We need a corded palm sander for the people who finish furniture, doors and varnished trim: keen DIY users and small joinery shops. They hold it in one hand for an hour at a time, so keep it under 1.5 kg without the cord, no taller than 155 mm above the paper, and no more than 85 mm across the grip. It takes a quarter of a standard sheet, 114 x 140 mm, plain paper with no holes from any store. Changing paper must need no tools and no more than 30 N from a finger. For a finish without visible swirls I want at least 10,000 orbits a minute and an orbit no more than 2 mm across. It should sand right up to an upright face at the front and on both sides.

It has to catch its own dust without a vacuum cleaner, hold at least 0.15 litre and be emptied by hand. That dust gets everywhere, so the switch and motor have to live with it. People will lean on the grip with up to 150 N, and they'll pick the thing up by its cord.

It's for North America: 120 V, 60 Hz, at most 2.5 A so that a few can share a circuit. Make it double insulated with a two-pin plug, ready for UL 62841, and it shouldn't make a radio on the same circuit crackle. Plan on 100,000 a year. It sits in the middle of the shelf: cost matters, but not at the price of a tool that rattles or wears out in a season.

**Design reasoning**

**What spins, and what must not**

The paper has to travel in small circles at 10,000 a minute or more without turning. A two-pole induction motor on 60 Hz stops at 3,600 rpm and would need a step-up gear. A universal motor reaches the speed directly, so I buy a 120 V, 2 A set that runs at 13,000 rpm, one orbit per turn. Its stator and armature weigh 640 g, half the mass I expect.

Laid flat, the motor would make a lower tool, but it would need a right-angle gear pair at full speed. Upright, it drives the pad with no gears and the grip closes round its top. The stator, 54 mm across, sits in the waist below a 74 mm grip, and the crown comes 138.5 mm above the paper.

The eccentric is 0.8 mm off the axis, for a 1.6 mm orbit. About 135 g orbits, so the force is 0.135 kg x 0.0008 m x (1,361 rad/s)² = 200 N. At the permitted 2 mm orbit it would be 250 N, with a quarter more to balance. Unbalanced, the 200 N would load the lower shaft bearing with 200 x 107/83 = 258 N, and shake the hand.

So the dust fan carries a counterweight: a sector of about 7.5 g at 15.3 mm, less about 8 g mm for the eccentric's own offset, gives roughly 107 g mm against 135 x 0.8 = 108. In nylon that sector would weigh a fifth as much, so the fan is die-cast zinc. Fan, eccentric and counterweight are one piece, with the eccentric and bore machined. The weight's middle is about 4 mm above the pad bearing's, which leaves a rocking couple.

The shaft runs in a 608 below and a 626 above; a 6001 carries the plate. The 6001's load turns with its inner ring, so that ring slides on the eccentric and the shaft screw clamps it.

Something must stop the plate from spinning. A sliding guide would rub at π x 1.6 mm x 217/s = 1.1 m/s in abrasive dust. Four natural rubber posts, 10 mm thick, bend instead. Between their sockets 12.9 mm is free, so the 0.8 mm throw leans them about 3.5 degrees.

**A light plate that takes the paper's pull**

The plate is 102 x 114 mm. As a bare 3 mm sheet it is 35 cm³: 47 g in glass-filled nylon, 94 g in aluminium. The extra 47 g would raise the orbiting mass by a third, so it is PA6-GF30 with ribs. It is moulded, then the bearing seat and circlip groove are cut in one set-up.

A person leaning on the grip pushes the pad bearing down on its circlip. The ring bears on about 58 mm² of nylon, so 150 N gives 2.6 MPa.

The sheet runs 102 mm under the pad and 13.7 mm up to each clamp, which leaves about 5 mm of its 140 mm beyond each clamp line. Each clamp is one 2.5 mm spring-steel wire, bent into a crank with a 9 mm arm and a lever about 75 mm long. Separate bars, springs and levers would do the same work with more pieces on the orbiting mass. The wire is its own spring and latches under a hook on the plate. I estimate 20 to 23 N at the finger, and 45 N of grip on 0.3 mm paper.

**Two separate streams of air**

One fan for dust and cooling could pull sanding dust past the commutator. I use two on the same shaft, with a floor between them. The cooling fan draws air in through slots in the sides of the grip, past brushes and windings, and out through the sides of the skirt.

The dust fan sucks through eight holes, 8 mm in the paper and 9 mm in the foam. Behind them, tunnels in the plate lead to the middle and stiffen it. They are only 6 mm wide so that the 6 mm foam bridges them; eight of 5.94 x 5.4 mm make 257 mm², and the turn from each hole into its tunnel is tighter still. The plate must not touch the housing, so its two rims run 1 mm below it, on the suction side, where the gap leaks air inward.

A closed box would choke the fan, so the dust goes into a cloth bag. Inside it has 2,060 mm² x 84 mm = 0.17 litre. Its ABS port slides down over the chute and is held by two small detents. Since the paper comes plain, a moulded punch with eight pins goes in the carton.

**Shell, switch and wiring**

A one-piece pot would need motor, brushes and leads threaded in from an end. Two halves let all these be laid in one of them, and the seats of both shaft bearings close as the halves meet. They are flame-retardant PA6-GF30, 2.5 mm thick in general, with a lapped seam and four screws. Moulding asks for draft along the pull, and a slide from below for the underside.

The switch goes in the nose under a silicone cover, where a forefinger finds it. In the side of the grip, the holding hand would press it by accident. The price is reach at the front: the cover stands about 7 mm past the pad.

The cord's 8 mm jacket is squeezed to 6.6 mm by a clamp bar; a rubber guard spreads its bending. A choke at each brush and an X2 capacitor across the supply, behind the switch, are there for radio noise.

**Making it and putting it together**

At 100,000 a year, moulds and dies pay for nearly every made piece. Brush holders, cooling fan, port and punch are injection moulded; posts, guard and switch cover are pressed in rubber or silicone; retainers, washer and brush guides are stamped. The clamp wires are CNC bent. Foam, label film and the bag's sleeve are cut on steel-rule dies. Motor, bearings, switch, cord, suppressors, screws and circlip are bought.

Capacitor and chokes go into the label half first, then the motor with its bearings and fans, the brush gear, switch, cover, cord, guard and clamp. The other half closes over them. The posts are pushed in from below, and the plate, with bearing and clamps fitted, slides onto the eccentric. Washer and M4 screw hold it while a pin through the chute stops the fan. Then come pad, label, bag and punch.

**Against the brief**

- Mass: met, 1.3 kg expected against 1.5.
- Height and grip: met, 138.5 mm of 155 and about 74 mm of 85.
- Quarter sheet, plain paper: size met, by the clamps. Whether the punch pierces every grit under a hand's 150 N is to be tested.
- Paper change: no tools but the punch from the carton; the 30 N limit is to be tested (estimate 20 to 23 N). Strictly the punch is a tool and so a miss, but without it plain paper would cover the dust holes. Will the buyer accept it?
- Orbit: met, 13,000 a minute by the motor's rating against 10,000, and 1.6 mm across against 2.
- Upright faces: met at both sides, where the latched levers reach 56.8 mm out and the pad 57. Missed at the front by about 7 mm where the face is taller than roughly 100 mm; below that the pad reaches it. The nose must move back with its switch by at least those 7 mm before any housing mould is ordered; whether a shallower switch is enough to clear the front brush, the upper bearing and the housing screw in front of it has to be worked out. The model doesn't have this change yet: its switch cover still stands about 7 mm past the pad.
- Dust: 0.17 litre against 0.15, met. The bag comes off by hand, at an estimated 30 to 40 N. How much dust it catches, and how switch and motor stand it, are to be tested.
- 150 N on the grip: to be tested. The circlip's seat sees 2.6 MPa under a central push, but an off-centre one, the shell and the rest of the path aren't proven and have to be worked out.
- Lifting by the cord: to be tested. The clamp suits an 8 mm cord, and a thinner one would be held less firmly, so the cord is ordered at 8.
- Supply: met, 120 V and 2 A against 2.5, with a two-pin plug.
- Double insulation, UL 62841 and radio noise: the motor is ordered double insulated; all three are to be tested.
- An hour's running at a time, rattle and wear: to be tested, and the rocking couple's shake with them; if it is too strong, the cooling fan must carry a second weight on the eccentric's side, and the dust fan's must grow to match.
- Cost: not costed; pieces, tooling and assembly have to be priced before release.

Some weak spots stay open. The latched clamps bow the nylon plate by an estimated 0.33 mm, which the foam has to even out; if sanding trials show marks, the ribs must be stiffer. Warm and damp, the plate loses most of its 0.1 mm press on the bearing. Shoulder and circlip then locate it only endwise, and the turning load lets the outer ring creep and wear the nylon. The seat needs a metal sleeve, which isn't in the model yet. The 1 mm running gap has nothing to spare, so its tolerances and the plate's tilt under 150 N have to be added up first. The pad is bonded, so it is no quick spare; the buyer must say if that will do. The label half's seam has little margin for warp, so first shots need a flatness check.

design.py (build123d, millimetres) builds the pieces and their assembly, and ends with product, the parts list, where each made piece names the folder of its shop programs. Part 1 of 2:

FILE: design.py
"""Quarter-sheet orbital palm sander, standing on its paper punch. The motor's axis is z; the tail points to +x."""
import math
from functools import cache

from build123d import *


UP = (Align.CENTER, Align.CENTER, Align.MIN)
DRAFT = 0.6  # degrees, on ribs and bosses
PILOTS = {2.9: 2.6, 3.9: 3.4}  # mouths of the cored holes for tapping screws in glass-filled nylon
DEEP, PAST = 50, 1  # deeper than a housing half, and past its seam

# Punch and pad
PAD_L, PAD_W, PAD_T = 102, 114, 6
PUNCH_T, TAB_L, TAB_T, TAB_TOP, TAB_Y = 2.5, 21, 2.4, 13.5, 30
PIN_D, DUST_HOLE_D, KEY_HOLE_D = 8, 9, 11  # the middle hole lets a key reach the shaft screw
DUST_HOLES = [(35.5 * i, 42 * j) for i in (-1, 0, 1) for j in (-1, 0, 1) if i or j]

# Orbiting plate, about its own centre
ECCENTRIC = 0.8  # half the orbit
PLATE_Z = PUNCH_T + PAD_T
PLATE_T = 3
DECK = PLATE_Z + PLATE_T
# Eight tunnels lead the dust to the fan and rib the plate; they are narrow, so that the foam bridges them
TUNNEL_W, TUNNEL_H, TUNNEL_T, TUNNEL_SHORT, DIMPLE_H = 6, 5.4, 1.7, 3.5, 2
TUNNEL_TOP = PLATE_Z + TUNNEL_H + TUNNEL_T
RIMS, RIM_T, RUNNING_GAP = (25.3, 31), 1.8, 1  # two rims run clear under the housing, on the fan's suction side
POST_D, POST_X, POST_Y, SOCKET_H = 10, 31.5, 30, 4
POSTS = [(POST_X * i, POST_Y * j) for i in (-1, 1) for j in (-1, 1)]
POST_SQUEEZE = 0.4  # a free post is longer than its place by this much at each end
GROOVE_D, GROOVE_W, CLIP_T = 29.4, 1.3, 1.2  # circlip DIN 472 28 x 1.2 and its groove

# Paper clamp at the front edge; the rear one is the same, turned half round. The wire is a crank: raising its lever presses
# the span on the deck. A 114 x 140 mm quarter sheet takes 13.7 mm from the pad's face to the span, and ends 5 mm behind it.
WIRE_D, WIRE_R, WIRE_Z = 2.5, 5.2, 16
PIVOT = (-32.3, -50.3)
PIVOT_D, PIVOT_TOP = 7.8, WIRE_Z + WIRE_D / 2 + 0.05
JOURNAL_X, SPAN_X, SPAN_Y, JOG = PIVOT[0] - WIRE_R, -46.5, (-39.6, 42.5), 65
BEAD_X, BEAD_H, STOP_X = (-50, -49.2, -48.4, -46.8), 0.7, -40.3  # the paper is kinked over a bead, and pushed in up to the stops
RISER_X, RISER_TOP, HANDLE_L, HANDLE_SLOPE, LEVER_IN = 26, 25, 16, 34, 2.2
HANDLE_WAY = Vector(1, 0, 0).rotate(Axis.Y, -HANDLE_SLOPE).rotate(Axis.Z, LEVER_IN)
CATCH_X, CATCH_TOP, CATCH_T, HOOK, CATCH_W = 15, 18.9, 2.1, 1, 4.6
# The free wire's lever stands out, and its span sags at two places (y, degrees): latched, it grips at both ends and in the middle
LEVER_SPLAY, SPAN_SAG = 8, ((33, 2.3), (-3, 1.8))
LEVER_PUSH, LEVER_LIFT, LEVER_OUT, LEVER_OPEN = 1.2, 4.8, 12, 20  # degrees: in from under the hook, up over the catch, out, and down beside the pad
RIB_T, TIE_X, TIE_Y, SPOKES = 2, -36, 25, (-22, 22, 67, 113)  # ribs keep the plate flat under the clamps; spokes in degrees from the front
CAP_L, CAP_GRIP, CAP_BORE = 13, 9, 2.2
RETAINER_T, RETAINER_R, RETAINER_W, RETAINER_LEG, RETAINER_REACH, RETAINER_TAIL, RETAINER_HOLE = 1.5, 0.8, 8, 4.3, 7.2, 5, 4.2

# Ball bearings to ISO 15 (bore, outside, width, inner ring) and their seats
BEARINGS = {"6001": (12, 28, 8, 17.1), "608": (8, 22, 7, 12.5), "626": (6, 19, 6, 10.2)}
PAD_BEARING_Z, LOWER_BEARING_Z, UPPER_BEARING_Z = 13, 37.5, 121
PAD_SEAT_D, PAD_SEAT_TOP = 27.9, PAD_BEARING_Z + BEARINGS["6001"][2]
# The 6001's load turns with its inner ring, which therefore slides on a g6 seat and is clamped by the shaft screw
CRANK_D, CRANK_END, CRANK_STOCK, CRANK_LEAD = 11.99, PAD_BEARING_Z + 0.2, 0.4, 0.4
SHAFT_D, SHAFT_FLAT, SHAFT_END = 8, 3.3, PAD_BEARING_Z + 0.6
LOWER_BEARING_TOP = LOWER_BEARING_Z + BEARINGS["608"][2]
PINCH, FLOAT = 0.08, 0.4  # the halves close this tight on bearings and stator; end play of the upper bearing
WASHER_D, WASHER_HOLE, WASHER_T = 16, 4.5, 2  # holds the pad bearing and the dust fan on the shaft

# Fans and motor
FAN_R, FAN_Z, FAN_T, FAN_BLADES, BLADE_END = 30.5, 32.4, 2.2, 12, 25.3  # the blades run level with the chute
DISH_R, DISH_Z = 21, 24.5
WEIGHT_T, WEIGHT_ARC, WEIGHT_END = 3.6, 130, TUNNEL_TOP + 1.1  # the counterweight balances the 135 g that orbit
COOLER_R, COOLER_Z, COOLER_H, COOLER_BLADES, COOLER_EYE = 27, 47.6, 6.6, 20, 46  # the baffle's eye clears the coils' end turns
COOLER_BORE, COOLER_FLAT, COOLER_TIGHT = 10, 4.4, 0.08
STATOR_D, STATOR_FLATS, STATOR_Z, STATOR_H, COIL_H, ROTOR_D, AIR_GAP = 54, 45, 63.5, 30, 6, 31.2, 0.4
COIL_GAP = 2.5  # from the coils' end turns up to the brush holders' ribs
COMMUTATOR_D, BRUSH_Z = 20, 106.5  # the front holder lies below the 4.8 push-on receptacles of the switch
BRUSH_L, BRUSH_W, BRUSH_H, BRUSH_PLAY = 11, 6, 8, 0.1
HOLDER_X, HOLDER_W, HOLDER_H, HOLDER_BACK, HOLDER_JAW, SHELF_X = (16, 29), 10.6, 12, 1.2, 7.2, 21
GUIDE_X, GUIDE_T, GUIDE_R, GUIDE_SEAM, GUIDE_GRIP = (11.5, HOLDER_X[1] - HOLDER_BACK), 0.5, 0.4, 0.3, 3
GUIDE_W, GUIDE_H = (size + BRUSH_PLAY + 2 * GUIDE_T for size in (BRUSH_W, BRUSH_H))
SPADE_W, SPADE_X = 2.8, 36  # the guide ends in a 2.8 x 0.5 quick-connect tab to DIN 46244
LUG_W, LUG_L, LUG_SLOT = 3, 1.7, 1  # two lugs of the guide pass through the holder's back and are folded flat on it
LUG_END = HOLDER_X[1] - GUIDE_R + math.pi / 2 * (GUIDE_R + GUIDE_T / 2) + LUG_L  # while they are straight
SPRING_D, SPRING_WIRE, SPRING_COILS, SPRING_FREE = 4.5, 0.35, 10, 18  # 2 N on a new brush, 1 N after 6 mm of wear
SPRING_X = COMMUTATOR_D / 2 + BRUSH_L
SPRING_L = GUIDE_X[1] - SPRING_X
COIL_TOP = STATOR_Z + STATOR_H + COIL_H
TERMINALS, TERMINAL_Y, TERMINAL_Z = (3, 9), -18, COIL_TOP + 3  # all four on the label's side
LEAD_D = 2.7  # the 18 AWG cores of an SJT cord to UL 62, and the lead from the switch
LEAD_Z, LEAD_SLOT, LANES = BRUSH_Z + 10, LEAD_D + 0.1, (-16, -19)  # the leads are wedged one over another in slots of the label half

# Spark suppression: a choke behind each brush holder, and a capacitor behind the terminals of the field coils
CHOKE_D, CHOKE_L, CHOKE_PLAY, PIN_L, PIN_SLOT = 5, HOLDER_X[1] - HOLDER_X[0], 0.2, 2, 2.3
CHOKE_X, CHOKE_Y = sum(HOLDER_X) / 2, -(HOLDER_W + CHOKE_D) / 2 - CHOKE_PLAY
CAPACITOR_L, CAPACITOR_T, CAPACITOR_H, CAPACITOR_PITCH = 13, 5, 11, 10
CAPACITOR = Plane((0, -22, 110), x_dir=(1, 0, 0), z_dir=(0, -1, 0))  # its pins stand on this face, toward the seam
POCKET_WALL, POCKET_BACK, SEAT_PLAY = 1.4, 3, 0.3  # the pocket's mouth lies behind that face; play at the mouths of pocket and notches

# Housing
SKIRT_Z = 21.5
WALL, FLOOR_Z, FLOOR_T, BAFFLE_Z = 2.5, 36.5, 2, 56
# The dust fan's chamber is a scroll of two half circles, with an inlet below; it widens from a tongue in the label half
SCROLL_R, SCROLL_SHIFT, SCROLL_T, INLET_R = 34, 0.75, 2.2, 24.5
SCROLL_Z = (SKIRT_Z + SCROLL_T, FLOOR_Z - 0.2)
TONGUE, THROAT = (34, -5), (28, -21)
# Skirt, shoulders and waist: front x and z, rear x and z, half width, fullness, fall of the inside for each mm of wall
BODY = [
    (-50, 20.5, 50, 20.5, 46.5, 0.85, 0),
    (-48.5, 43, 46.5, 56, 45, 0.85, 0.8),
    (-47, 45, 44.5, 57.5, 43.5, 0.64, 0.8),
    (-44.5, 60.5, 42.5, 67, 41, 0.6, 0.45),
    (-37, 70, 36.5, 70, 35.3, 0.56, 0.45),
    (-34.5, 112, 34, 112, 33, 0.56, 0),
]
# Grip and tail: top x and z, bottom x and z, half width
GRIP = [
    (-46, 136.5, -54, 111, 23.5),
    (-38, 138.3, -45, 100, 30.5),
    (-26, 140, -30, 91, 35.5),
    (-10, 141, -12, 87.5, 37),
    (8, 141, 6, 88, 37),
    (25, 139, 24, 90.5, 34),
    (42, 135.8, 42, 95.5, 26.5),
    (56, 132.5, 56, 101, 17.5),
]
TAIL = [(54, 131.5, 54, 102, 16.5), (61, 130.7, 60, 103.5, 16), (66.8, 128, 64.3, 106, 13)]
OVAL = 0.57  # fullness of the grip's sections
GROOVES = [(-24, 33), (1.5, 26), (27.5, 16)]  # x at the crown, length
GROOVE_LEAN, GROOVE_WIDE, GROOVE_DEEP, CROWN = 17, 5, 0.7, 141
VENT_PANEL = [(18, 113.5), (44, 123), (48, 105), (22, 101)]
VENTS = [(23.5 + 6.3 * k, 108.5 + 1.7 * k, 9 + 1.2 * k) for k in range(4)]  # x, z, length
VENT_W, VENT_LEAN = 3.4, 10
SIDE_PANEL = [(-31, 29.5), (32.5, 29), (31, 48.5), (-31, 39)]
SIDE_SLOT = (-30, 31, 30.2, 35.2)
LABEL_HALF, LABEL_Z, LABEL_TOPS, LABEL_R, LABEL_T = 24.5, 71.3, (93.5, 97.5), 36, 0.3
LABEL = [(-23.8, -1), (23.8, -1), (23.8, 23.5), (-23.8, 19.7)]
LABEL_AXIS = Pos(0, 1.4, LABEL_Z) * Rot(-3, 0, 0)
SCREWS = [(-23, UPPER_BEARING_Z + 3), (20, UPPER_BEARING_Z + 3), (-35, 52), (35, 52)]
SCREW_SEAT = 4  # from the seam to the screws' heads

# Switch in the nose, cord in the tail
NOSE_TOP, NOSE_BOTTOM = Vector(GRIP[0][0], 0, GRIP[0][1]), Vector(GRIP[0][2], 0, GRIP[0][3])
NOSE = Plane((NOSE_TOP + NOSE_BOTTOM) / 2, x_dir=(0, -1, 0), z_dir=Vector(0, -1, 0).cross(NOSE_TOP - NOSE_BOTTOM))
NOSE_LIP, PANEL, PANEL_T = 1.5, 3.5, 1.8  # the switch's panel lies behind the cover
COVER_NECK, COVER_FACE, COVER_H, COVER_T, COVER_SQUEEZE = (19.8, 10.4), (16, 10), 5, 1.2, 0.25
NECK_FULL = (0.62, 0.62)  # fullness of the opening in the nose
SWITCH_CUTOUT = (19.2, 12.9)  # snap-in rocker, 19.2 x 12.9 standard panel cut-out
ROCK = 12  # degrees to each side
CORD_D, CORD_DROOP, PLUG_H = 8, 6.5, 17
CORD = Plane((65.5, 0, 117), x_dir=(0, 1, 0), z_dir=Vector(1, 0, 0).rotate(Axis.Y, CORD_DROOP))
PLUG_AT = (205, 42, PLUG_H / 2)
GUARD_D, GUARD_L, GUARD_FLANGE = 13, 51.5, (-7, -2.7)
CLAMP_AT, CLAMP_PITCH, CLAMP_GAP, CLAMP_T = -19, 16, 3.3, 2.5  # cord clamp

# Dust chute, port and bag
CHUTE_W, CHUTE_TOP, CHUTE_END, FLANGE_X, FLANGE_H = 20, 39.5, 67, (61, 63.5), 2.5
CHUTE_R, DUCT_X = 6, 45
DETENT_Z, DETENT_R, DETENT_H, DETENT_L = 24, 4, 0.6, 2  # the detents meet the free corners of the port's cheeks, which spring easily
FINGER_BAR, LEAD_IN = (54, 64), 1.2  # a bar across the chute keeps fingers from the fan; the port is led on by chamfers
PORT_X, PORT_WALL, PORT_PLAY = 58, 2, 0.03  # the port's groove is a taper seat on the flange and the chute's mouth
# x, half width, bottom, widest line, top
PORT = [(PORT_X, 25, 19.5, 29, 44.8), (63, 25.3, 19.3, 29, 45.1), (68, 25.8, 19.1, 29, 45.6), (73, 28, 18.9, 30.5, 47.5), (78, 33.5, 18.7, 33, 52)]
FUNNEL = [(69.3, 23.6, 21.6, 29, 43.4), (74, 25.9, 21.5, 30.5, 45.4), (80.5, 31.9, 21.4, 34, 50.1), (94, 32.6, 21.2, 34.3, 50.9)]
BAG_AT, BAG_RISE = (82, 0, 34.5), 3
BAG_W, BAG_BELOW, BAG_ABOVE, BAG_RADII, BAG_L, BAG_T, SLEEVE_L, COLLAR_L, COLLAR_H = 35.5, 16, 19, (9, 22), 95, 1, 10, 2.2, 0.7
BAG_SEAM, LAP_JOG = 10, 30  # seam allowance of sleeve and end, and the slope at which the sleeve's edge steps onto its lap
LAP_X = BAG_SEAM / 2 + BAG_T / 2  # the foot of that step
BAG = Plane(BAG_AT, x_dir=(0, 1, 0), z_dir=Vector(1, 0, 0).rotate(Axis.Y, -BAG_RISE))


def tan(degrees):
    return math.tan(math.radians(degrees))


def arch(a, b, bulge, full, lean=1.5):
    """Half an oval from a to b. full: 0.55 is an ellipse, 1 nearly square; its ends lean in, for draft."""
    a, b, bulge = Vector(a), Vector(b), Vector(bulge)
    crest, half = (a + b) / 2 + bulge, (b - a) / 2
    tilt = half.normalized() * tan(lean) * full * bulge.length
    poles = [a, a + bulge * full + tilt, crest - half * full, crest + half * full, b + bulge * full - tilt, b]
    return Edge.make_bspline(poles, [0, 0, 0, 0, 0.5, 0.5, 1, 1, 1, 1], 3)


def half_section(a, b, bulge, full, inset):
    """A section of a housing half; one that lies inside the skin reaches past the seam."""
    past = Vector(0, PAST if inset else 0, 0)
    return Wire([arch(past + a, past + b, -past + bulge, full), Edge.make_line(past + b, past + a)])


def oval(w, below, above, full=(OVAL, OVAL)):
    """An oval face, 2 w wide, whose lower and upper halves may differ."""
    return Face(Wire([arch((-w, 0), (w, 0), (0, -below), full[0], 0), arch((w, 0), (-w, 0), (0, above), full[1], 0)]))


def body_rows(inset):
    """Front, rear, half width and fullness of each section, inset under the skin."""
    return [((x0 + inset, z0 - fall * inset), (x1 - inset, z1 - fall * inset), w - inset, full) for x0, z0, x1, z1, w, full, fall in BODY]


@cache
def body(inset=0):
    """Half of the skirt and waist, or what lies inset under their skin."""
    sections = [half_section((x0, 0, z0), (x1, 0, z1), (0, -w, 0), full, inset) for (x0, z0), (x1, z1), w, full in body_rows(inset)]
    return Solid.make_loft(sections, ruled=True)


def egg(rows, inset=0):
    """Half of a smooth body along x, or what lies inset under its skin. Its end faces have draft."""
    points = [(Vector(x0, 0, z0), Vector(x1, 0, z1), Vector((x0 + x1) / 2, -w, (z0 + z1) / 2)) for x0, z0, x1, z1, w in rows]
    sections = []
    for k, row in enumerate(points):
        centre, moved = (row[0] + row[1]) / 2, []
        for point, before, after in zip(row, points[max(k - 1, 0)], points[min(k + 1, len(rows) - 1)]):
            inward = (centre - point).normalized()
            moved.append(point + inward * inset / inward.cross((after - before).normalized()).length)
        draft = {0: 1, len(rows) - 1: -1}.get(k, 0) * tan(0.8) * moved[2].Y
        sections.append(half_section(moved[0], moved[1], (-draft, moved[2].Y, 0), OVAL, inset))
    return Solid.make_loft(sections)


@cache
def grip(inset=0):
    return egg(GRIP, inset)


def drafted(outline, true_at=0, angle=DRAFT):
    """An outline in x and z, drawn along y through a housing half. It narrows toward the seam, and has its size true_at from there."""
    with BuildPart() as prism:
        with BuildSketch():
            add(outline)
            offset(amount=(DEEP - true_at) * tan(angle), kind=Kind.INTERSECTION)
        extrude(amount=DEEP + 2 * PAST, taper=angle)
        mirror(about=Plane.XY, mode=Mode.REPLACE)
    return Plane.XZ.offset(DEEP) * prism.part


def rib(x0, x1, z0, z1, tip=2 * PAST):
    """A rib that stands on the wall of a housing half, with these sizes at its tip."""
    grow = (DEEP + tip) * tan(DRAFT)
    root = Plane((x0 - grow, -DEEP, z0 - grow))
    return Solid.make_wedge(x1 - x0 + 2 * grow, DEEP + tip, z1 - z0 + 2 * grow, grow, grow, x1 - x0 + grow, z1 - z0 + grow, root)


def block(x0, x1, y0, y1, z0, z1):
    return Solid.make_box(x1 - x0, y1 - y0, z1 - z0, Plane((x0, y0, z0)))


def rod(d, z0, z1, draft=0, at=(0, 0)):
    """A round of diameter d at z0, which narrows toward z1 by the draft."""
    plane = Plane((*at, z0), x_dir=(1, 0, 0), z_dir=(0, 0, z1 - z0))
    if draft:
        return Solid.make_cone(d / 2, d / 2 - abs(z1 - z0) * tan(draft), abs(z1 - z0), plane)
    return Solid.make_cylinder(d / 2, abs(z1 - z0), plane)


def across(d, depth0, depth1, draft, at):
    """A boss or hole along y in a housing half, at x and z."""
    return Plane.XZ * rod(d, depth0, depth1, draft, at)


def panel(corners, radius):
    with BuildSketch() as outline:
        Polygon(*corners, align=None)
        fillet(outline.vertices(), radius)
    return outline.sketch


def slot(x, z, length, width, lean):
    with BuildSketch() as outline:
        with Locations((x, z)):
            SlotOverall(length, width, rotation=90 + lean)
    return outline.sketch


def sector(r0, r1, arc, toward):
    """Part of a ring, as a face."""
    with BuildSketch() as outline:
        with BuildLine():
            outer = CenterArc((0, 0), r1, toward - arc / 2, arc)
            inner = CenterArc((0, 0), r0, toward - arc / 2, arc)
            Line(inner @ 0, outer @ 0)
            Line(inner @ 1, outer @ 1)
        make_face()
    return outline.sketch


def chute(x0, x1, grow=0):
    """A length of the chute's outside, in one housing half. Its ends lean in toward the top, as the port's groove does."""
    with BuildPart() as part:
        with BuildSketch():
            with Locations((x0, SKIRT_Z - 1)):
                Trapezoid(x1 - x0, CHUTE_TOP + grow - SKIRT_Z + 1, 90 - DRAFT, align=Align.MIN)
        extrude(amount=CHUTE_W + grow, taper=DRAFT)
        fillet(part.edges().group_by(Axis.Z)[-1].sort_by(Axis.Y)[-1], CHUTE_R + grow)
    return Plane.XZ * part.part


# Housing: each half is its hull, less the room above the floor and the well below it. Both are drawn on the side of -y.


@cache
def hull():
    with BuildPart() as grooves:
        for x, length in GROOVES:
            middle = (x + (length / 2 - 4) * math.sin(math.radians(GROOVE_LEAN)), CROWN - (length / 2 - 4) * math.cos(math.radians(GROOVE_LEAN)))
            add(drafted(slot(*middle, length + 8, GROOVE_WIDE, GROOVE_LEAN), 10))
        add(drafted(panel(VENT_PANEL, 1.5), 30))
        add(grip(GROOVE_DEEP), mode=Mode.SUBTRACT)
    with BuildPart() as vents:
        for x, z, length in VENTS:
            add(drafted(slot(x, z, length, VENT_W, VENT_LEAN), 28, 1))
        add(grip(WALL + 0.7), mode=Mode.SUBTRACT)
    with BuildPart() as side_panel:
        add(drafted(panel(SIDE_PANEL, 1), 45))
        add(body(1), mode=Mode.SUBTRACT)
    with BuildPart() as side_slot:
        add(rib(*SIDE_SLOT))
        add(body(WALL + 0.7), mode=Mode.SUBTRACT)
    with BuildPart() as label_seat:
        add(drafted(panel([(-LABEL_HALF, LABEL_Z), (LABEL_HALF, LABEL_Z), (LABEL_HALF, LABEL_TOPS[1]), (-LABEL_HALF, LABEL_TOPS[0])], 1), 25))
        add(LABEL_AXIS * rod(2 * LABEL_R, -10, 40), mode=Mode.SUBTRACT)
    with BuildPart() as part:
        add(body())
        add(grip())
        add(egg(TAIL))
        add(chute(40, CHUTE_END))
        add(chute(*FLANGE_X, FLANGE_H))
        add(Plane.YZ * rod(2 * DETENT_R, PORT_X, PORT_X + DETENT_L, 0, (DETENT_R - DETENT_H - CHUTE_W, DETENT_Z)))  # detent for the port
        for x, z, way in ((FLANGE_X[0], CHUTE_TOP + FLANGE_H, 1), (CHUTE_END, CHUTE_TOP, -1)):
            corner = [(x - way, z + 1), (x - way, z - LEAD_IN - 1), (x + way * (LEAD_IN + 1), z + 1)]
            add(drafted(Face(Wire.make_polygon(corner[::way]))), mode=Mode.SUBTRACT)
        for recess in (grooves, vents, side_panel, side_slot, label_seat):
            add(recess.part, mode=Mode.SUBTRACT)
    return part.part


def outside(screw_side):
    with BuildPart() as part:
        add(hull())
        if screw_side:
            for at in SCREWS:
                add(across(8.2, SCREW_SEAT, DEEP, -DRAFT, at), mode=Mode.SUBTRACT)
    return part.part


def stator_outline(less=0):
    with BuildSketch() as outline:
        Circle((STATOR_D - less) / 2)
        Rectangle(2 * STATOR_D, STATOR_FLATS - less, mode=Mode.INTERSECT)
    return outline.sketch


def nose_wall(s0, s1):
    """A wall square to the nose's axis, from s0 to s1 behind its face."""
    return NOSE * Rot(0, 0, 90) * rib(-30, 30, -s1, -s0)


def duct(depth):
    """The section of scroll and chute, from the seam to that depth."""
    (z0, z1), lean = SCROLL_Z, tan(DRAFT)
    return Face(Wire.make_polygon([(PAST, z1 + PAST * lean), (-depth, z1 - depth * lean), (-depth, z0 + depth * lean), (PAST, z0 - PAST * lean)]))


def scroll(screw_side, wall=0, draft=0):
    """One half of the scroll with its way out, or with a wall round it."""
    shift, (x, y) = (SCROLL_SHIFT, THROAT) if screw_side else (-SCROLL_SHIFT, TONGUE)
    side = WALL - CHUTE_W - wall
    with BuildPart() as part:
        add(rod(2 * (SCROLL_R + shift + wall), SKIRT_Z, FLOOR_Z + 1, -draft, (shift, 0)))
        with BuildSketch(Plane.XY.offset(SKIRT_Z)):
            end = DUCT_X + 1 + 4 * wall
            Polygon((20, 2 * PAST), (20, y - wall), (x - wall / 2, y - wall), (DUCT_X - wall / 2, side), (end, side), (end, 2 * PAST), align=None)
        extrude(amount=FLOOR_Z + 1 - SKIRT_Z, taper=-draft)
    return part.part

def dust_room(screw_side):
    with BuildPart() as part:
        extrude(Plane.YZ.offset(-DEEP) * duct(DEEP), amount=2 * DEEP, dir=(1, 0, 0))
        add(scroll(screw_side), mode=Mode.INTERSECT)
        with BuildSketch(Plane.YZ.offset(DUCT_X)) as bore:
            add(duct(CHUTE_W - WALL))
            fillet(bore.vertices().group_by(Axis.X)[0], 3)
        extrude(amount=CHUTE_END + 0.5 - DUCT_X, dir=(1, 0, 0))
        add(rod(2 * INLET_R, SKIRT_Z, SCROLL_Z[0] + 1))
        add(rib(*FINGER_BAR, sum(SCROLL_Z) / 2 - 0.8, sum(SCROLL_Z) / 2 + 0.8), mode=Mode.SUBTRACT)
    return part.part


def holder_outside():
    with BuildPart() as part:
        with BuildSketch(Plane.XY.offset(HOLDER_X[0])):
            Rectangle(HOLDER_H, HOLDER_W)
        extrude(amount=HOLDER_X[1] - HOLDER_X[0], taper=DRAFT)
    return part.part


@cache
def room(screw_side):
    # What the core shapes: all inside above the floor, the seats, and the ways out to switch, cord and bag
    stator_top = STATOR_Z + STATOR_H
    with BuildPart() as ribs:
        add(rib(-60, 60, 0, FLOOR_Z + FLOOR_T))
        add(rib(-12.3, 12.3, LOWER_BEARING_TOP - 0.5, LOWER_BEARING_TOP + 2.1))  # the lower bearing lies in a box of four webs
        for x in (-11.3, -4, 4, 11.3):
            add(rib(x - 1, x + 1, FLOOR_Z, LOWER_BEARING_TOP))
        for x, z in SCREWS[2:]:  # the lower screws draw the floor shut through these webs
            add(rib(x - 1, x + 1, FLOOR_Z, z))
        add(rib(-60, 60, BAFFLE_Z - 0.8, BAFFLE_Z + 0.8))
        for z in (STATOR_Z, stator_top):
            add(rib(-60, 60, z - 1.2, z + 1.2))
        for z in (UPPER_BEARING_Z, UPPER_BEARING_Z + 6):
            add(rib(SCREWS[0][0], SCREWS[1][0], z - 1.3, z + 1.3))
        for way in (-1, 1):
            low, high = BRUSH_Z - HOLDER_JAW, BRUSH_Z + HOLDER_JAW
            for x, z0, z1 in ((HOLDER_X[0], COIL_TOP + COIL_GAP, high if screw_side else UPPER_BEARING_Z), (HOLDER_X[1], low, high)):
                add(rib(way * x - 1.2, way * x + 1.2, z0, z1))
            add(rib(*sorted((way * SHELF_X, way * HOLDER_X[1])), low, low + 2))  # carries the holder, beside the coils
        if not screw_side:  # slots for the leads, and notches in which the brush holders shut the chokes in
            notches = [(0, LEAD_Z, 2 * HOLDER_X[0] + 6, LEAD_SLOT, LEAD_D / 2 - LANES[-1])]
            for x in (-CHOKE_X, CHOKE_X):
                notches.append((x, BRUSH_Z, CHOKE_L + SEAT_PLAY, CHOKE_D + SEAT_PLAY, CHOKE_D / 2 - CHOKE_Y))
                notches.append((x, BRUSH_Z, CHOKE_L + 6, PIN_SLOT, PIN_SLOT / 2 - CHOKE_Y))
            for x, z, length, width, depth in notches:
                with BuildSketch(Plane.XZ.offset(-PAST)):
                    with Locations((x, z)):
                        Rectangle(length, width)
                extrude(amount=PAST + depth, taper=DRAFT, mode=Mode.SUBTRACT)
            with BuildSketch(CAPACITOR.offset(POCKET_BACK)) as mouth:  # the capacitor's pocket
                Rectangle(CAPACITOR_L + SEAT_PLAY, CAPACITOR_T + SEAT_PLAY)
            extrude(offset(mouth.sketch, POCKET_WALL, mode=Mode.PRIVATE), amount=2 * CAPACITOR_H, taper=-DRAFT)
            extrude(mouth.sketch, amount=2 * CAPACITOR_H, taper=DRAFT, mode=Mode.SUBTRACT)
        add(CORD * Rot(0, 0, -90) * rib(-30, 30, GUARD_FLANGE[0] - 3.5, 0))
        add(nose_wall(-5, NOSE_LIP))
        add(nose_wall(PANEL, PANEL + PANEL_T))
        for at in SCREWS:
            add(across(8.2, -2 * PAST, DEEP, -DRAFT, at))
            if screw_side:
                add(across(12, SCREW_SEAT - 2.5, DEEP, -DRAFT, at))
            else:
                add(across(PILOTS[3.9], -2 * PAST, DEEP, DRAFT, at), mode=Mode.SUBTRACT)
        if not screw_side:
            saddle = CORD.offset(CLAMP_AT).origin
            add(CORD * Rot(0, 0, -90) * rib(-CLAMP_PITCH / 2, CLAMP_PITCH / 2, CLAMP_AT - 1, CLAMP_AT + 1, -CLAMP_GAP))
            for way in (-1, 1):
                boss = saddle + CORD.y_dir * way * CLAMP_PITCH / 2
                add(across(6.2, -2 * PAST, DEEP, -DRAFT, (boss.X, boss.Z)))
                add(across(PILOTS[2.9], -2 * PAST, DEEP, DRAFT, (boss.X, boss.Z)), mode=Mode.SUBTRACT)
    with BuildPart() as part:
        add(body(WALL))
        add(grip(WALL))
        add(ribs.part, mode=Mode.SUBTRACT)
        # Seats of the motor
        add(rod(17, LOWER_BEARING_Z - 3, BAFFLE_Z - 5))
        add(rod(BEARINGS["608"][1] - PINCH, LOWER_BEARING_Z, LOWER_BEARING_TOP + 0.1))
        add(rod(16, UPPER_BEARING_Z - 2, UPPER_BEARING_Z + 8))
        add(rod(BEARINGS["626"][1] - PINCH, UPPER_BEARING_Z - FLOAT, UPPER_BEARING_Z + BEARINGS["626"][2] + FLOAT))
        add(rod(COOLER_EYE, BAFFLE_Z - 3, STATOR_Z))
        add(rod(STATOR_D - 7, STATOR_Z - 3, stator_top + 3))
        with BuildSketch(Plane.XY.offset(STATOR_Z)):
            add(stator_outline(PINCH))
        extrude(amount=STATOR_H + 0.3)
        for way in (-1, 1):
            with Locations(Pos(0, 0, BRUSH_Z) * Rot(0, 90 * way, 0)):
                add(holder_outside())
                with Locations((0, 0, GUIDE_X[0])):
                    Box(HOLDER_H - 2.4, HOLDER_W - 2.4, SPADE_X - GUIDE_X[0], align=UP)
        # Seats of the switch and its cover
        with BuildSketch(NOSE.offset(1)):
            w, h = (half - COVER_SQUEEZE for half in COVER_NECK)
            add(oval(w, h, h, NECK_FULL))
        extrude(amount=-NOSE_LIP - 1.8)
        with Locations(NOSE.offset(-PANEL - PANEL_T / 2)):
            Box(*SWITCH_CUTOUT, PANEL_T + 1)
        # Seat of the cord guard
        with BuildSketch(CORD * Plane.YZ.location):
            front, rear = GUARD_FLANGE
            Polygon((0, -14), (5, -14), (5, front - 0.4), (12, front), (10, rear), (GUARD_D / 2, rear + 0.3), (GUARD_D / 2, 3), (0, 3), align=None)
        revolve(axis=Axis(CORD.origin, CORD.z_dir))
        add(dust_room(screw_side))
        if screw_side:
            for at in SCREWS:
                add(across(4.3, -PAST, SCREW_SEAT + 0.5, 1, at))
    return part.part


@cache
def well(screw_side):
    # What the slide shapes from below: the scroll's outside, the posts' sockets and the cooling air's ways out
    top, mouth = FLOOR_Z + 1, FLOOR_Z - SOCKET_H
    with BuildPart() as walls:
        add(scroll(screw_side, SCROLL_T, DRAFT))
        for x, y in POSTS:
            add(rod(6, mouth, top, -1, (0.84 * x, 0.84 * y)))
            add(rod(POST_D + 3.6, mouth, top, -1, (x, y)))
            add(rod(POST_D - 0.2, top, mouth, -1.5, (x, y)), mode=Mode.SUBTRACT)
    with BuildPart() as part:
        add(body(WALL))
        split(bisect_by=Plane.XY.offset(FLOOR_Z), keep=Keep.BOTTOM)
        add(walls.part, mode=Mode.SUBTRACT)
        with BuildSketch(Plane.XY.offset(FLOOR_Z - 1)):
            with Locations((-18.5, -35), (18.5, -35)):
                Rectangle(10.5, 12)
            Circle(SCROLL_R + 4, mode=Mode.SUBTRACT)
        extrude(amount=FLOOR_T + 2)
        add(block(-90, 100, -80, 2 * PAST, -10, SKIRT_Z))
    return part.part


@cache
def seam(outer, inner, height):
    # A band along the seam, between two depths under the skin: the lip of one half or the rebate of the other
    sunk = math.copysign(0.5, height)
    with BuildPart() as part:
        with BuildSketch(Plane.XZ.offset(-sunk)):
            for inset, mode in ((outer, Mode.ADD), (inner, Mode.SUBTRACT)):
                front, rear, *_ = zip(*body_rows(inset))
                Polygon(*rear, *front[::-1], align=None, mode=mode)
                add(Face(Plane.XZ.offset(-PAST).to_local_coords(grip(inset).faces().sort_by(Axis.Y)[-1].outer_wire())), mode=mode)
            Polygon((-60, 41), (40, 41), (40, 45), (60, 45), (60, 96), (49, 96), (53, 150), (-35, 150), (-48, 105), (-60, 105), align=None, mode=Mode.INTERSECT)
            with Locations(*((x, CROWN) for x, _ in GROOVES)):  # under the grooves the wall is too thin for a lap, and the halves butt
                Rectangle(GROOVE_WIDE + 2 * outer, 20, rotation=GROOVE_LEAN, mode=Mode.SUBTRACT)
        with BuildSketch(Plane.XZ.offset(-sunk)):  # the same lap round scroll and chute, but for the shaft's way and the inlet
            (z0, z1), far, near = SCROLL_Z, 2.4 - outer, 2.4 - inner
            Polygon((64 + far, z1 + far), (-SCROLL_R - far, z1 + far), (-SCROLL_R - far, z0 - far), (64 + far, z0 - far), (64 + far, z0 - near), (-SCROLL_R - near, z0 - near), (-SCROLL_R - near, z1 + near), (64 + far, z1 + near), align=None)
            for half, z in ((13, z1), (INLET_R + 2, z0)):
                with Locations((0, z)):
                    Rectangle(2 * (half - far), 5, mode=Mode.SUBTRACT)
        extrude(amount=height + sunk, dir=(0, -1, 0))
    return part.part


def lip():
    return seam(1.25, 2.3, -1.5)


def rebate():
    return seam(1.1, 3, 1.7)


@cache
def make_label_half():
    with BuildPart() as part:
        add(outside(False))
        add(room(False), mode=Mode.SUBTRACT)
        add(well(False), mode=Mode.SUBTRACT)
        add(lip())
    return part.part


@cache
def make_screw_half():
    with BuildPart() as part:
        add(outside(True))
        add(room(True), mode=Mode.SUBTRACT)
        add(well(True), mode=Mode.SUBTRACT)
        add(rebate(), mode=Mode.SUBTRACT)
        mirror(about=Plane.XZ, mode=Mode.REPLACE)
    return part.part


# Plate, pad and paper clamps

BOTH_ENDS = (Rot(0, 0, 0), Rot(0, 0, 180))
EDGE_X, EDGE_Y = PAD_L / 2, PAD_W / 2
CATCH_Y = CATCH_T - EDGE_Y
LEVER_Y = PIVOT[1] - WIRE_R * tan(45 + LEVER_IN / 2)  # where the lever's line crosses the crank's axis
EYE_X, EYE_Y = (JOURNAL_X - 1.45, JOURNAL_X + 1.45), (50, 51.6)
HOOK_X = (CATCH_X + 2.5, CATCH_X + 6)


def dust_ways():
    """The corners of each tunnel; those from the corner holes pass under the posts."""
    return [[Vector(), *([Vector(math.copysign(POST_X, x), math.copysign(POST_Y, y))] if x and y else []), Vector(x, y)] for x, y in DUST_HOLES]


def tunnels(wall=0):
    """The room in the tunnels, or their outside."""
    with BuildPart() as part:
        for *corners, hole in dust_ways():
            corners.append(hole - (hole - corners[-1]).normalized() * TUNNEL_SHORT)
            for a, b in zip(corners, corners[1:]):
                with BuildSketch(Plane.XY.offset(PLATE_Z)):
                    SlotCenterPoint((a + b) / 2, b, TUNNEL_W + 2 * wall)
                extrude(amount=TUNNEL_H + wall, taper=DRAFT)
    return part.part


@cache
def plate_hollows(bored=True):
    # What the core shapes from below: tunnels, dimples over the dust holes, the bearing's bore, and the windows under eyes and hooks
    with BuildPart() as part:
        add(tunnels())
        add(rod(PAD_SEAT_D + 5, PLATE_Z, TUNNEL_TOP, -DRAFT), mode=Mode.SUBTRACT)
        for at in DUST_HOLES:
            add(rod(DUST_HOLE_D, PLATE_Z, PLATE_Z + DIMPLE_H, 1, at))
        add(rod(PAD_SEAT_D, PLATE_Z, PAD_SEAT_TOP) if bored else rod(PAD_SEAT_D - 0.4, PLATE_Z, PAD_SEAT_TOP, DRAFT))
        add(rod(PAD_SEAT_D + 1, PLATE_Z, PLATE_Z + 2, 25))
        for end in BOTH_ENDS:
            add(end * block(*EYE_X, EYE_Y[1], -CATCH_Y, PLATE_Z, PIVOT_TOP))
            add(end * block(*HOOK_X, CATCH_Y, CATCH_Y + HOOK + 0.5, PLATE_Z, PIVOT_TOP))
    return part.part


def pad_of(x0, x1, y0, y1, top):
    """A drafted block on the plate's deck."""
    with BuildPart() as part:
        with BuildSketch(Plane.XY.offset(DECK)):
            with Locations((x0, y0)):
                Rectangle(x1 - x0, y1 - y0, align=Align.MIN)
        extrude(amount=top - DECK, taper=DRAFT)
    return part.part


def clamp_seats():
    """What one clamp wire needs on the deck."""
    under = WIRE_Z - WIRE_D / 2
    with BuildPart() as part:
        add(pad_of(STOP_X, JOURNAL_X + 2, -EDGE_Y, CATCH_Y, PIVOT_TOP))  # cheek that keeps the wire in its eye
        add(rod(2 * WIRE_R + WIRE_D + 0.8, DECK, PIVOT_TOP, -DRAFT, PIVOT), mode=Mode.SUBTRACT)
        with BuildSketch(Plane.XZ):  # bead
            Polygon(*zip(BEAD_X[::-1], (DECK, DECK + BEAD_H, DECK + BEAD_H, DECK)), align=None)
        extrude(amount=EDGE_Y - 5, both=True)
        with BuildSketch(Plane.XZ.offset(EDGE_Y), Plane.XZ.offset(CATCH_Y)):  # ramps at the corners
            Polygon((BEAD_X[0], DECK), (STOP_X + 0.5, DECK), (STOP_X + 0.5, DECK + 2.2), align=None)
        extrude(amount=-CATCH_T)
        add(rod(PIVOT_D, DECK, PIVOT_TOP, DRAFT, PIVOT))
        add(pad_of(EYE_X[0], PIVOT[0], PIVOT[1], PIVOT[1] + 2.5, under - 0.1))  # seat under the retainer
        add(pad_of(STOP_X, JOURNAL_X + 4, EYE_Y[0], -CATCH_Y + 1, CATCH_TOP))  # eye
        add(block(*EYE_X, EYE_Y[0] - 1, EYE_Y[1], under - 0.1, CATCH_TOP), mode=Mode.SUBTRACT)
        add(pad_of(CATCH_X, -STOP_X, -EDGE_Y, CATCH_Y, CATCH_TOP))  # the catch: two walls, with the lever's seat between them
        add(pad_of(CATCH_X, RISER_X + 2, CATCH_Y + CATCH_W, CATCH_Y + CATCH_W + 1.8, CATCH_TOP))
        add(pad_of(CATCH_X + 0.2, CATCH_X + 2.2, CATCH_Y - 1, CATCH_Y + CATCH_W + 1, under))
        with BuildSketch(Plane.YZ.offset(HOOK_X[0])):  # hook, with a lead-in on top
            Polygon((CATCH_Y - 1, PIVOT_TOP), (CATCH_Y + HOOK, PIVOT_TOP), (CATCH_Y + HOOK, PIVOT_TOP + 0.5), (CATCH_Y - 0.1, CATCH_TOP), (CATCH_Y - 1, CATCH_TOP), align=None)
        extrude(amount=HOOK_X[1] - HOOK_X[0])
    return part.part


def clamp_ribs():
    # Against one clamp's twist: spokes, low under the counterweight; a tie between two sockets; and a brace to the pivot
    top, tie = SKIRT_Z - RUNNING_GAP, (Vector(TIE_X, -TIE_Y), Vector(TIE_X, TIE_Y))
    ways = [Vector(-1, 0).rotate(Axis.Z, angle) for angle in SPOKES]
    feet = [way * (RIMS[0] + RIM_T) for way in ways]
    brace = (feet[2] - Vector(PIVOT)).normalized()
    ribs = [(way * (PAD_SEAT_D / 2 + 2), foot, TUNNEL_TOP) for way, foot in zip(ways, feet)]
    ribs += [(*tie, top), *((foot, way * TIE_X / way.X, top) for way, foot in zip(ways[:2], feet))]
    ribs += [(Vector(PIVOT), feet[2], PIVOT_TOP), (Vector(PIVOT) + brace * RETAINER_W, feet[2], top)]
    with BuildPart() as part:
        for a, b, z in ribs:
            with BuildSketch(Plane.XY.offset(DECK)):
                SlotCenterPoint((a + b) / 2, b, RIB_T)
            extrude(amount=z - DECK, taper=DRAFT)
    return part.part


@cache
def make_plate(bored=True):
    with BuildPart() as relief:  # the side's edge is bevelled where the open lever hangs past it
        with BuildSketch(Plane.YZ.offset(JOURNAL_X + 2)):
            Polygon((-EDGE_Y, PLATE_Z + 1.1), (CATCH_Y + 0.4, DECK), (-EDGE_Y, DECK), align=None)
        extrude(amount=CATCH_X - JOURNAL_X - 2)
    with BuildPart() as part:
        with BuildSketch(Plane.XY.offset(PLATE_Z)):
            Rectangle(PAD_L, PAD_W)
        extrude(amount=PLATE_T)
        chamfer(part.edges().filter_by(Axis.Y).group_by(Axis.Z)[-1], 0.8)
        with Locations(*BOTH_ENDS):
            add(relief.part, mode=Mode.SUBTRACT)
            add(clamp_seats())
        # Rims and hub
        for r in RIMS[::-1]:
            add(rod(2 * (r + RIM_T), DECK, SKIRT_Z - RUNNING_GAP, 1))
            add(rod(2 * r, DECK, SKIRT_Z, -1), mode=Mode.SUBTRACT)
        add(rod(PAD_SEAT_D + 5.5, DECK, PAD_SEAT_TOP + 2, 1))
        add(rod(22, PAD_SEAT_TOP, PAD_SEAT_TOP + 2), mode=Mode.SUBTRACT)
        add(tunnels(TUNNEL_T))  # their ends stand out a little under the skirt
        for at in DUST_HOLES:  # a low dome over each dimple, up which the paper rides
            add(rod(DUST_HOLE_D + 4, DECK, PLATE_Z + DIMPLE_H + TUNNEL_T, 70, at))
        for x, y in POSTS:
            add(rod(POST_D + 4, DECK, TUNNEL_TOP + SOCKET_H, 1, (x, y)))
            side = math.copysign(1, x)
            add(pad_of(*sorted((x + side * 6, -side * STOP_X)), y - 1, y + 1, TUNNEL_TOP + 2))  # paper stop
            add(rod(POST_D - 0.1, TUNNEL_TOP, TUNNEL_TOP + SOCKET_H, -1.5, (x, y)), mode=Mode.SUBTRACT)
        for end in BOTH_ENDS:
            add(end * clamp_ribs())
            add(end * rod(PILOTS[3.9], PIVOT_TOP, PLATE_Z, DRAFT, PIVOT), mode=Mode.SUBTRACT)
        with BuildSketch(Plane.XY.offset(TUNNEL_TOP)):  # between hub and rim the tunnels open toward the fan
            for way in dust_ways():
                SlotCenterPoint(way[1].normalized() * 21.1, way[1].normalized() * 22.3, TUNNEL_W - 0.6)
        extrude(amount=-TUNNEL_T, mode=Mode.SUBTRACT)
        add(plate_hollows(bored), mode=Mode.SUBTRACT)
        if bored:
            add(rod(GROOVE_D, PAD_BEARING_Z - GROOVE_W, PAD_BEARING_Z), mode=Mode.SUBTRACT)
    return part.part


def make_pad():
    with BuildPart() as part:
        with BuildSketch():
            RectangleRounded(PAD_L, PAD_W, 0.5)
            with Locations(*DUST_HOLES):
                Circle(DUST_HOLE_D / 2, mode=Mode.SUBTRACT)
            Circle(KEY_HOLE_D / 2, mode=Mode.SUBTRACT)
        extrude(amount=PAD_T)
    return part.part


def punch_hollows():
    return Part([rod(4, 0, PUNCH_T + 4.5, 1, at) for at in DUST_HOLES])


def make_punch():
    tabs = [Pos(-EDGE_X - 0.2 - TAB_T / 2, y) * Rot(0, 0, 90) for y in (-TAB_Y, TAB_Y)] + [Pos(0, -EDGE_Y - 0.2 - TAB_T / 2)]
    with BuildPart() as part:
        with BuildSketch():
            with Locations((-0.75, -0.75)):
                RectangleRounded(PAD_L + 4, PAD_W + 4, 7)
        extrude(amount=PUNCH_T)
        with BuildSketch(Plane.XY.offset(PUNCH_T)):
            with Locations(*tabs):
                RectangleRounded(TAB_L, TAB_T, 1)
        extrude(amount=TAB_TOP - PUNCH_T, taper=DRAFT)
        for at in DUST_HOLES:  # hollow pins
            with Locations(at):
                with Locations((0, 0, PUNCH_T)):
                    Cone(PIN_D / 2, PIN_D / 2 - 0.1, 4.8, align=UP)
                with Locations((0, 0, PUNCH_T + 4.8)):
                    Cone(PIN_D / 2 - 0.1, 0.3, 3, align=UP)
        add(punch_hollows(), mode=Mode.SUBTRACT)
        with Locations((-43, 21, PUNCH_T), (43, -21, PUNCH_T)):  # to screw it to a bench
            CounterSinkHole(2.5, 4.4, counter_sink_angle=90)
    return part.part

def wire_corners():
    """The clamp wire from its tip to its handle; each corner is bent to WIRE_R."""
    span_z = DECK + WIRE_D / 2
    run = math.hypot(JOURNAL_X - SPAN_X, WIRE_Z - span_z) / tan(JOG)
    crank = [(JOURNAL_X, -CATCH_Y - 0.1, WIRE_Z), (JOURNAL_X, SPAN_Y[1] + run, WIRE_Z), (SPAN_X, SPAN_Y[1], span_z), (SPAN_X, SPAN_Y[0], span_z), (JOURNAL_X, SPAN_Y[0] - run, WIRE_Z), (JOURNAL_X, LEVER_Y, WIRE_Z)]
    foot = Vector(RISER_X, LEVER_Y + (RISER_X - JOURNAL_X) * tan(LEVER_IN), WIRE_Z)
    knee = Vector(foot.X, foot.Y, RISER_TOP)
    return [*map(Vector, crank), foot, knee, knee + HANDLE_WAY * HANDLE_L]


def make_clamp_wire():
    with BuildPart() as part:
        with BuildLine() as path:
            FilletPolyline(*wire_corners(), radius=WIRE_R)
        with BuildSketch(Plane(wire_corners()[0], z_dir=(0, -1, 0))):
            Circle(WIRE_D / 2)
        sweep(path=path.wire())
    return part.part


def make_lever_cap():
    with BuildPart() as part:
        Cone(2.4, 3.4, CAP_L, align=UP)
        fillet(part.edges().sort_by(Axis.Z)[-1], 1.6)
        Cylinder(CAP_BORE / 2, CAP_GRIP, align=UP, mode=Mode.SUBTRACT)
    return part.part


def make_retainer():
    """About its screw's axis, with its underside at z = 0. Its leg leaves the wire room to rock round the pivot."""
    inner, outer = -RETAINER_REACH, -RETAINER_REACH - RETAINER_T
    with BuildPart() as part:
        with BuildSketch(Plane.XZ) as side:
            Polygon((RETAINER_TAIL, 0), (RETAINER_TAIL, RETAINER_T), (outer, RETAINER_T), (outer, -RETAINER_LEG), (inner, -RETAINER_LEG), (inner, 0), align=None)
            fillet(side.vertices().sort_by_distance((inner, 0))[0], RETAINER_R)
            fillet(side.vertices().sort_by_distance((outer, RETAINER_T))[0], RETAINER_R + RETAINER_T)
        extrude(amount=RETAINER_W / 2, both=True)
        Hole(RETAINER_HOLE / 2)
    return part.part


def make_post():
    with BuildPart() as part:
        Cylinder(POST_D / 2, FLOOR_Z - TUNNEL_TOP + 2 * POST_SQUEEZE)
        fillet(part.edges().filter_by(GeomType.CIRCLE), 0.8)
    return part.part


def make_washer():
    with BuildPart() as part:
        Cylinder(WASHER_D / 2, WASHER_T, align=UP)
        Hole(WASHER_HOLE / 2)
    return part.part


# Fans


def flatted(d, flat, play=0):
    """The section of a shaft with a driving flat, or of its bore."""
    with BuildSketch() as outline:
        Circle((d - play) / 2)
        with Locations((play / 2 - flat, 0)):
            Rectangle(d, d, align=(Align.MAX, Align.CENTER), mode=Mode.SUBTRACT)
    return outline.sketch


def fan_core_pin():
    return rod(6.4, CRANK_END, LOWER_BEARING_Z, 1.3)


def fan_dish():
    """The hollow round the hub."""
    with BuildPart() as part:
        add(rod(2 * (DISH_R - 2), DISH_Z + FAN_T, FAN_Z + FAN_T, -5))
        add(rod(12.6, DISH_Z + FAN_T, LOWER_BEARING_Z, 1.5), mode=Mode.SUBTRACT)
        fillet(part.edges().filter_by(GeomType.CIRCLE).group_by(Axis.Z)[0], 1)
    return part.part


@cache
def make_dust_fan(machined=True):
    """A dish with blades under its rim, the eccentric toward +x, and the counterweight opposite, low beside the pad bearing."""
    crank = (ECCENTRIC, 0)
    with BuildPart() as part:
        add(rod(2 * FAN_R, FAN_Z, FAN_Z + FAN_T, 2))
        add(rod(2 * DISH_R, DISH_Z, FAN_Z, -5))
        add(rod(12.6, DISH_Z + FAN_T, LOWER_BEARING_Z, 1.5))
        add(fan_dish(), mode=Mode.SUBTRACT)
        split(bisect_by=Plane.YZ.offset(FAN_R - 0.2), keep=Keep.BOTTOM)  # flat where the gate is trimmed
        with BuildSketch(Plane.XY.offset(FAN_Z).rotated((180, 0, 0))):
            with PolarLocations((FAN_R + DISH_R - 1.2) / 2, FAN_BLADES, 180 / FAN_BLADES):
                RectangleRounded(FAN_R - DISH_R + 0.6, 2, 0.7)
        extrude(amount=FAN_Z - BLADE_END, taper=2)
        with BuildSketch(Plane.XY.offset(DISH_Z).rotated((180, 0, 0))):
            add(sector(DISH_R - 0.1 - WEIGHT_T, DISH_R - 0.1, WEIGHT_ARC, 180))
        extrude(amount=DISH_Z - WEIGHT_END, taper=2)
        stock = 0 if machined else CRANK_STOCK
        add(rod(16, DISH_Z, PAD_SEAT_TOP - stock, 2, crank))
        if machined:
            add(rod(CRANK_D, PAD_SEAT_TOP, CRANK_END, 0, crank))
            chamfer(part.edges().sort_by(Axis.Z)[0], CRANK_LEAD)
            with BuildSketch(Plane.XY.offset(CRANK_END)):
                add(flatted(SHAFT_D, SHAFT_FLAT))
            extrude(amount=LOWER_BEARING_Z - CRANK_END, mode=Mode.SUBTRACT)
        else:
            add(rod(CRANK_D + 2 * stock, CRANK_END, PAD_SEAT_TOP - stock, -1.2, crank))
            add(fan_core_pin(), mode=Mode.SUBTRACT)
    return part.part


def make_cooling_fan():
    """Pressed on up to the shaft's shoulder, and driven by a flat."""
    with BuildPart() as part:
        Cylinder(COOLER_R, 1.6, align=UP)
        add(rod(15, 0, COOLER_H, 1))
        with BuildSketch(Plane.XY.offset(1.6)):
            with PolarLocations(COOLER_R - 5.7, COOLER_BLADES):
                Rectangle(11, 1.3)
        extrude(amount=COOLER_H - 1.6, taper=DRAFT)
        add(rod(12.6, 0, LOWER_BEARING_TOP + 0.2 - COOLER_Z, 1))
        extrude(flatted(COOLER_BORE, COOLER_FLAT), amount=COOLER_H, both=True, mode=Mode.SUBTRACT)
    return part.part


# Brush gear and small mouldings


def brush_way():
    # The guide's seat, a little tight at its end, the window for its tab and the brush's pigtail, and slots for its lugs
    with BuildPart() as part:
        with BuildSketch(Plane.XY.offset(GUIDE_X[1] - GUIDE_GRIP)) as seat:
            RectangleRounded(GUIDE_H - 0.04, GUIDE_W - 0.04, GUIDE_R)
        extrude(amount=GUIDE_GRIP)
        extrude(seat.sketch, amount=HOLDER_X[0] + GUIDE_GRIP - GUIDE_X[1], taper=-DRAFT)
        add(block(-SPADE_W / 2 - 0.1, SPADE_W / 2 + 0.1, 0.02 - GUIDE_W / 2, 1, GUIDE_X[1], HOLDER_X[1]))
        for end in BOTH_ENDS:
            add(end * block(GUIDE_H / 2 - LUG_SLOT, GUIDE_H / 2 - 0.02, -LUG_W / 2 - 0.1, LUG_W / 2 + 0.1, GUIDE_X[1], HOLDER_X[1]))
    return part.part


def make_brush_holder():
    # Along z, from the motor's axis outward
    with BuildPart() as part:
        add(holder_outside())
        add(brush_way(), mode=Mode.SUBTRACT)
    return part.part


def guide_lug(folded):
    outer, inner, back = GUIDE_H / 2, GUIDE_H / 2 - GUIDE_T, HOLDER_X[1]
    with BuildPart() as part:
        if folded:
            with BuildSketch(Plane.XZ) as side:
                tip = inner - GUIDE_R - LUG_L
                Polygon((outer, GUIDE_X[1]), (outer, back + GUIDE_T), (tip, back + GUIDE_T), (tip, back), (inner, back), (inner, GUIDE_X[1]), align=None)
                fillet(side.vertices().sort_by_distance((inner, back))[0], GUIDE_R)
                fillet(side.vertices().sort_by_distance((outer, back + GUIDE_T))[0], GUIDE_R + GUIDE_T)
            extrude(amount=LUG_W / 2, both=True)
        else:
            add(block(inner, outer, -LUG_W / 2, LUG_W / 2, GUIDE_X[1], LUG_END))
    return part.part


def make_brush_guide(folded=True):
    # A folded brass box in which the brush slides; its lugs keep it from the commutator
    with BuildPart() as part:
        with BuildSketch(Plane.XY.offset(GUIDE_X[0])):
            RectangleRounded(GUIDE_H, GUIDE_W, GUIDE_R + GUIDE_T)
            RectangleRounded(GUIDE_H - 2 * GUIDE_T, GUIDE_W - 2 * GUIDE_T, GUIDE_R, mode=Mode.SUBTRACT)
            Rectangle(GUIDE_SEAM, GUIDE_W, align=(Align.CENTER, Align.MIN), mode=Mode.SUBTRACT)
        extrude(amount=GUIDE_X[1] - GUIDE_X[0])
        add(block(-SPADE_W / 2, SPADE_W / 2, -GUIDE_W / 2, GUIDE_T - GUIDE_W / 2, GUIDE_X[1], SPADE_X))
        with Locations(*BOTH_ENDS):
            add(guide_lug(folded))
    return part.part


def make_brush_spring():
    with BuildPart() as part:
        Cylinder(SPRING_D / 2, SPRING_L, align=UP)
        Hole(SPRING_D / 2 - SPRING_WIRE)
    return part.part


def cover_hollow():
    # Room for the switch's bezel and rocker
    w, h = COVER_NECK
    with BuildPart() as part:
        for z, a, b in ((-PANEL, w - 1.1, h - 1), (1, w - 1.2, h - 1.1), (COVER_H - COVER_T, COVER_FACE[0] - 0.5, h - 1.8)):
            with BuildSketch(Plane.XY.offset(z)):
                add(oval(a, b, b, NECK_FULL))
        loft(ruled=True)
    return part.part


def make_switch_cover():
    """On the nose's face, looking outward along z."""
    base_w, base_h = GRIP[0][4] - 0.4, (NOSE_TOP - NOSE_BOTTOM).length / 2 - 0.4
    w, h = COVER_NECK
    with BuildPart() as part:
        for z, a, b in ((0, base_w, base_h), (COVER_H / 2, base_w - 2.4, base_h - 0.8), (COVER_H, *COVER_FACE)):
            with BuildSketch(Plane.XY.offset(z)):
                add(oval(a, b, b))
        loft()
        with BuildSketch():
            add(oval(w, h, h, NECK_FULL))
        extrude(amount=-NOSE_LIP - 0.3)
        with BuildSketch(Plane.XY.offset(-NOSE_LIP - 0.3)):  # rim, trapped behind the lip of the nose
            add(oval(w + 1.6, h + 0.8, h + 0.8))
        extrude(amount=-1.4)
        add(cover_hollow(), mode=Mode.SUBTRACT)
    return part.part


def make_cord_guard():
    front, rear = GUARD_FLANGE
    r, bore = GUARD_D / 2, CORD_D / 2
    with BuildPart() as part:
        with BuildSketch(Plane.XZ) as side:
            Polygon((bore, front), (9, front), (9, rear), (r, rear), (r, 1), (r - 1.1, GUARD_L - 4), (r + 0.1, GUARD_L - 2.8), (r + 0.1, GUARD_L), (bore, GUARD_L), align=None)
            fillet(side.vertices().filter_by(lambda v: v.X > r and v.Y > 40), 1)
        revolve(axis=Axis.Z)
    return part.part


def make_cord_clamp():
    # A bridge on two feet that squeezes the cord against its saddle
    with BuildPart() as part:
        with BuildSketch(Plane.XY.offset(CLAMP_GAP)):
            SlotCenterToCenter(CLAMP_PITCH, 7)
        extrude(amount=CLAMP_T)
        for x in (-CLAMP_PITCH / 2, CLAMP_PITCH / 2):
            add(rod(6.4, CLAMP_GAP, 0, 1, (x, 0)))
            add(rod(3.2, 0, CLAMP_GAP + CLAMP_T, -DRAFT, (x, 0)), mode=Mode.SUBTRACT)
    return part.part


def make_label():
    # A blank film about the axis of its recess; it is really flat until it is stuck on
    with BuildPart() as part:
        add(rod(2 * (LABEL_R + LABEL_T), -5, 30))
        Hole(LABEL_R)
        with BuildSketch(Plane.XZ):
            Polygon(*LABEL, align=None)
        extrude(amount=DEEP, mode=Mode.INTERSECT)
    return part.part


# Port and bag


def port_section(x, w, z0, mid, z1):
    """Nearly square at the chute, the bag's shape at the collar."""
    flare = min(max((x - 68) / 12, 0), 1)
    return Plane.YZ.offset(x) * Pos(0, mid) * oval(w, mid - z0, z1 - mid, (0.95 - 0.1 * flare, 0.85 - 0.25 * flare))


def bag_section(grow=0):
    with BuildSketch() as outline:
        with Locations((0, (BAG_ABOVE - BAG_BELOW) / 2)):
            Rectangle(2 * (BAG_W + grow), BAG_ABOVE + BAG_BELOW + 2 * grow)
        for corners, radius in zip(outline.vertices().group_by(Axis.Y), BAG_RADII):
            fillet([outline.vertices().sort_by_distance(corner)[0] for corner in corners], radius + grow)
    return outline.face()
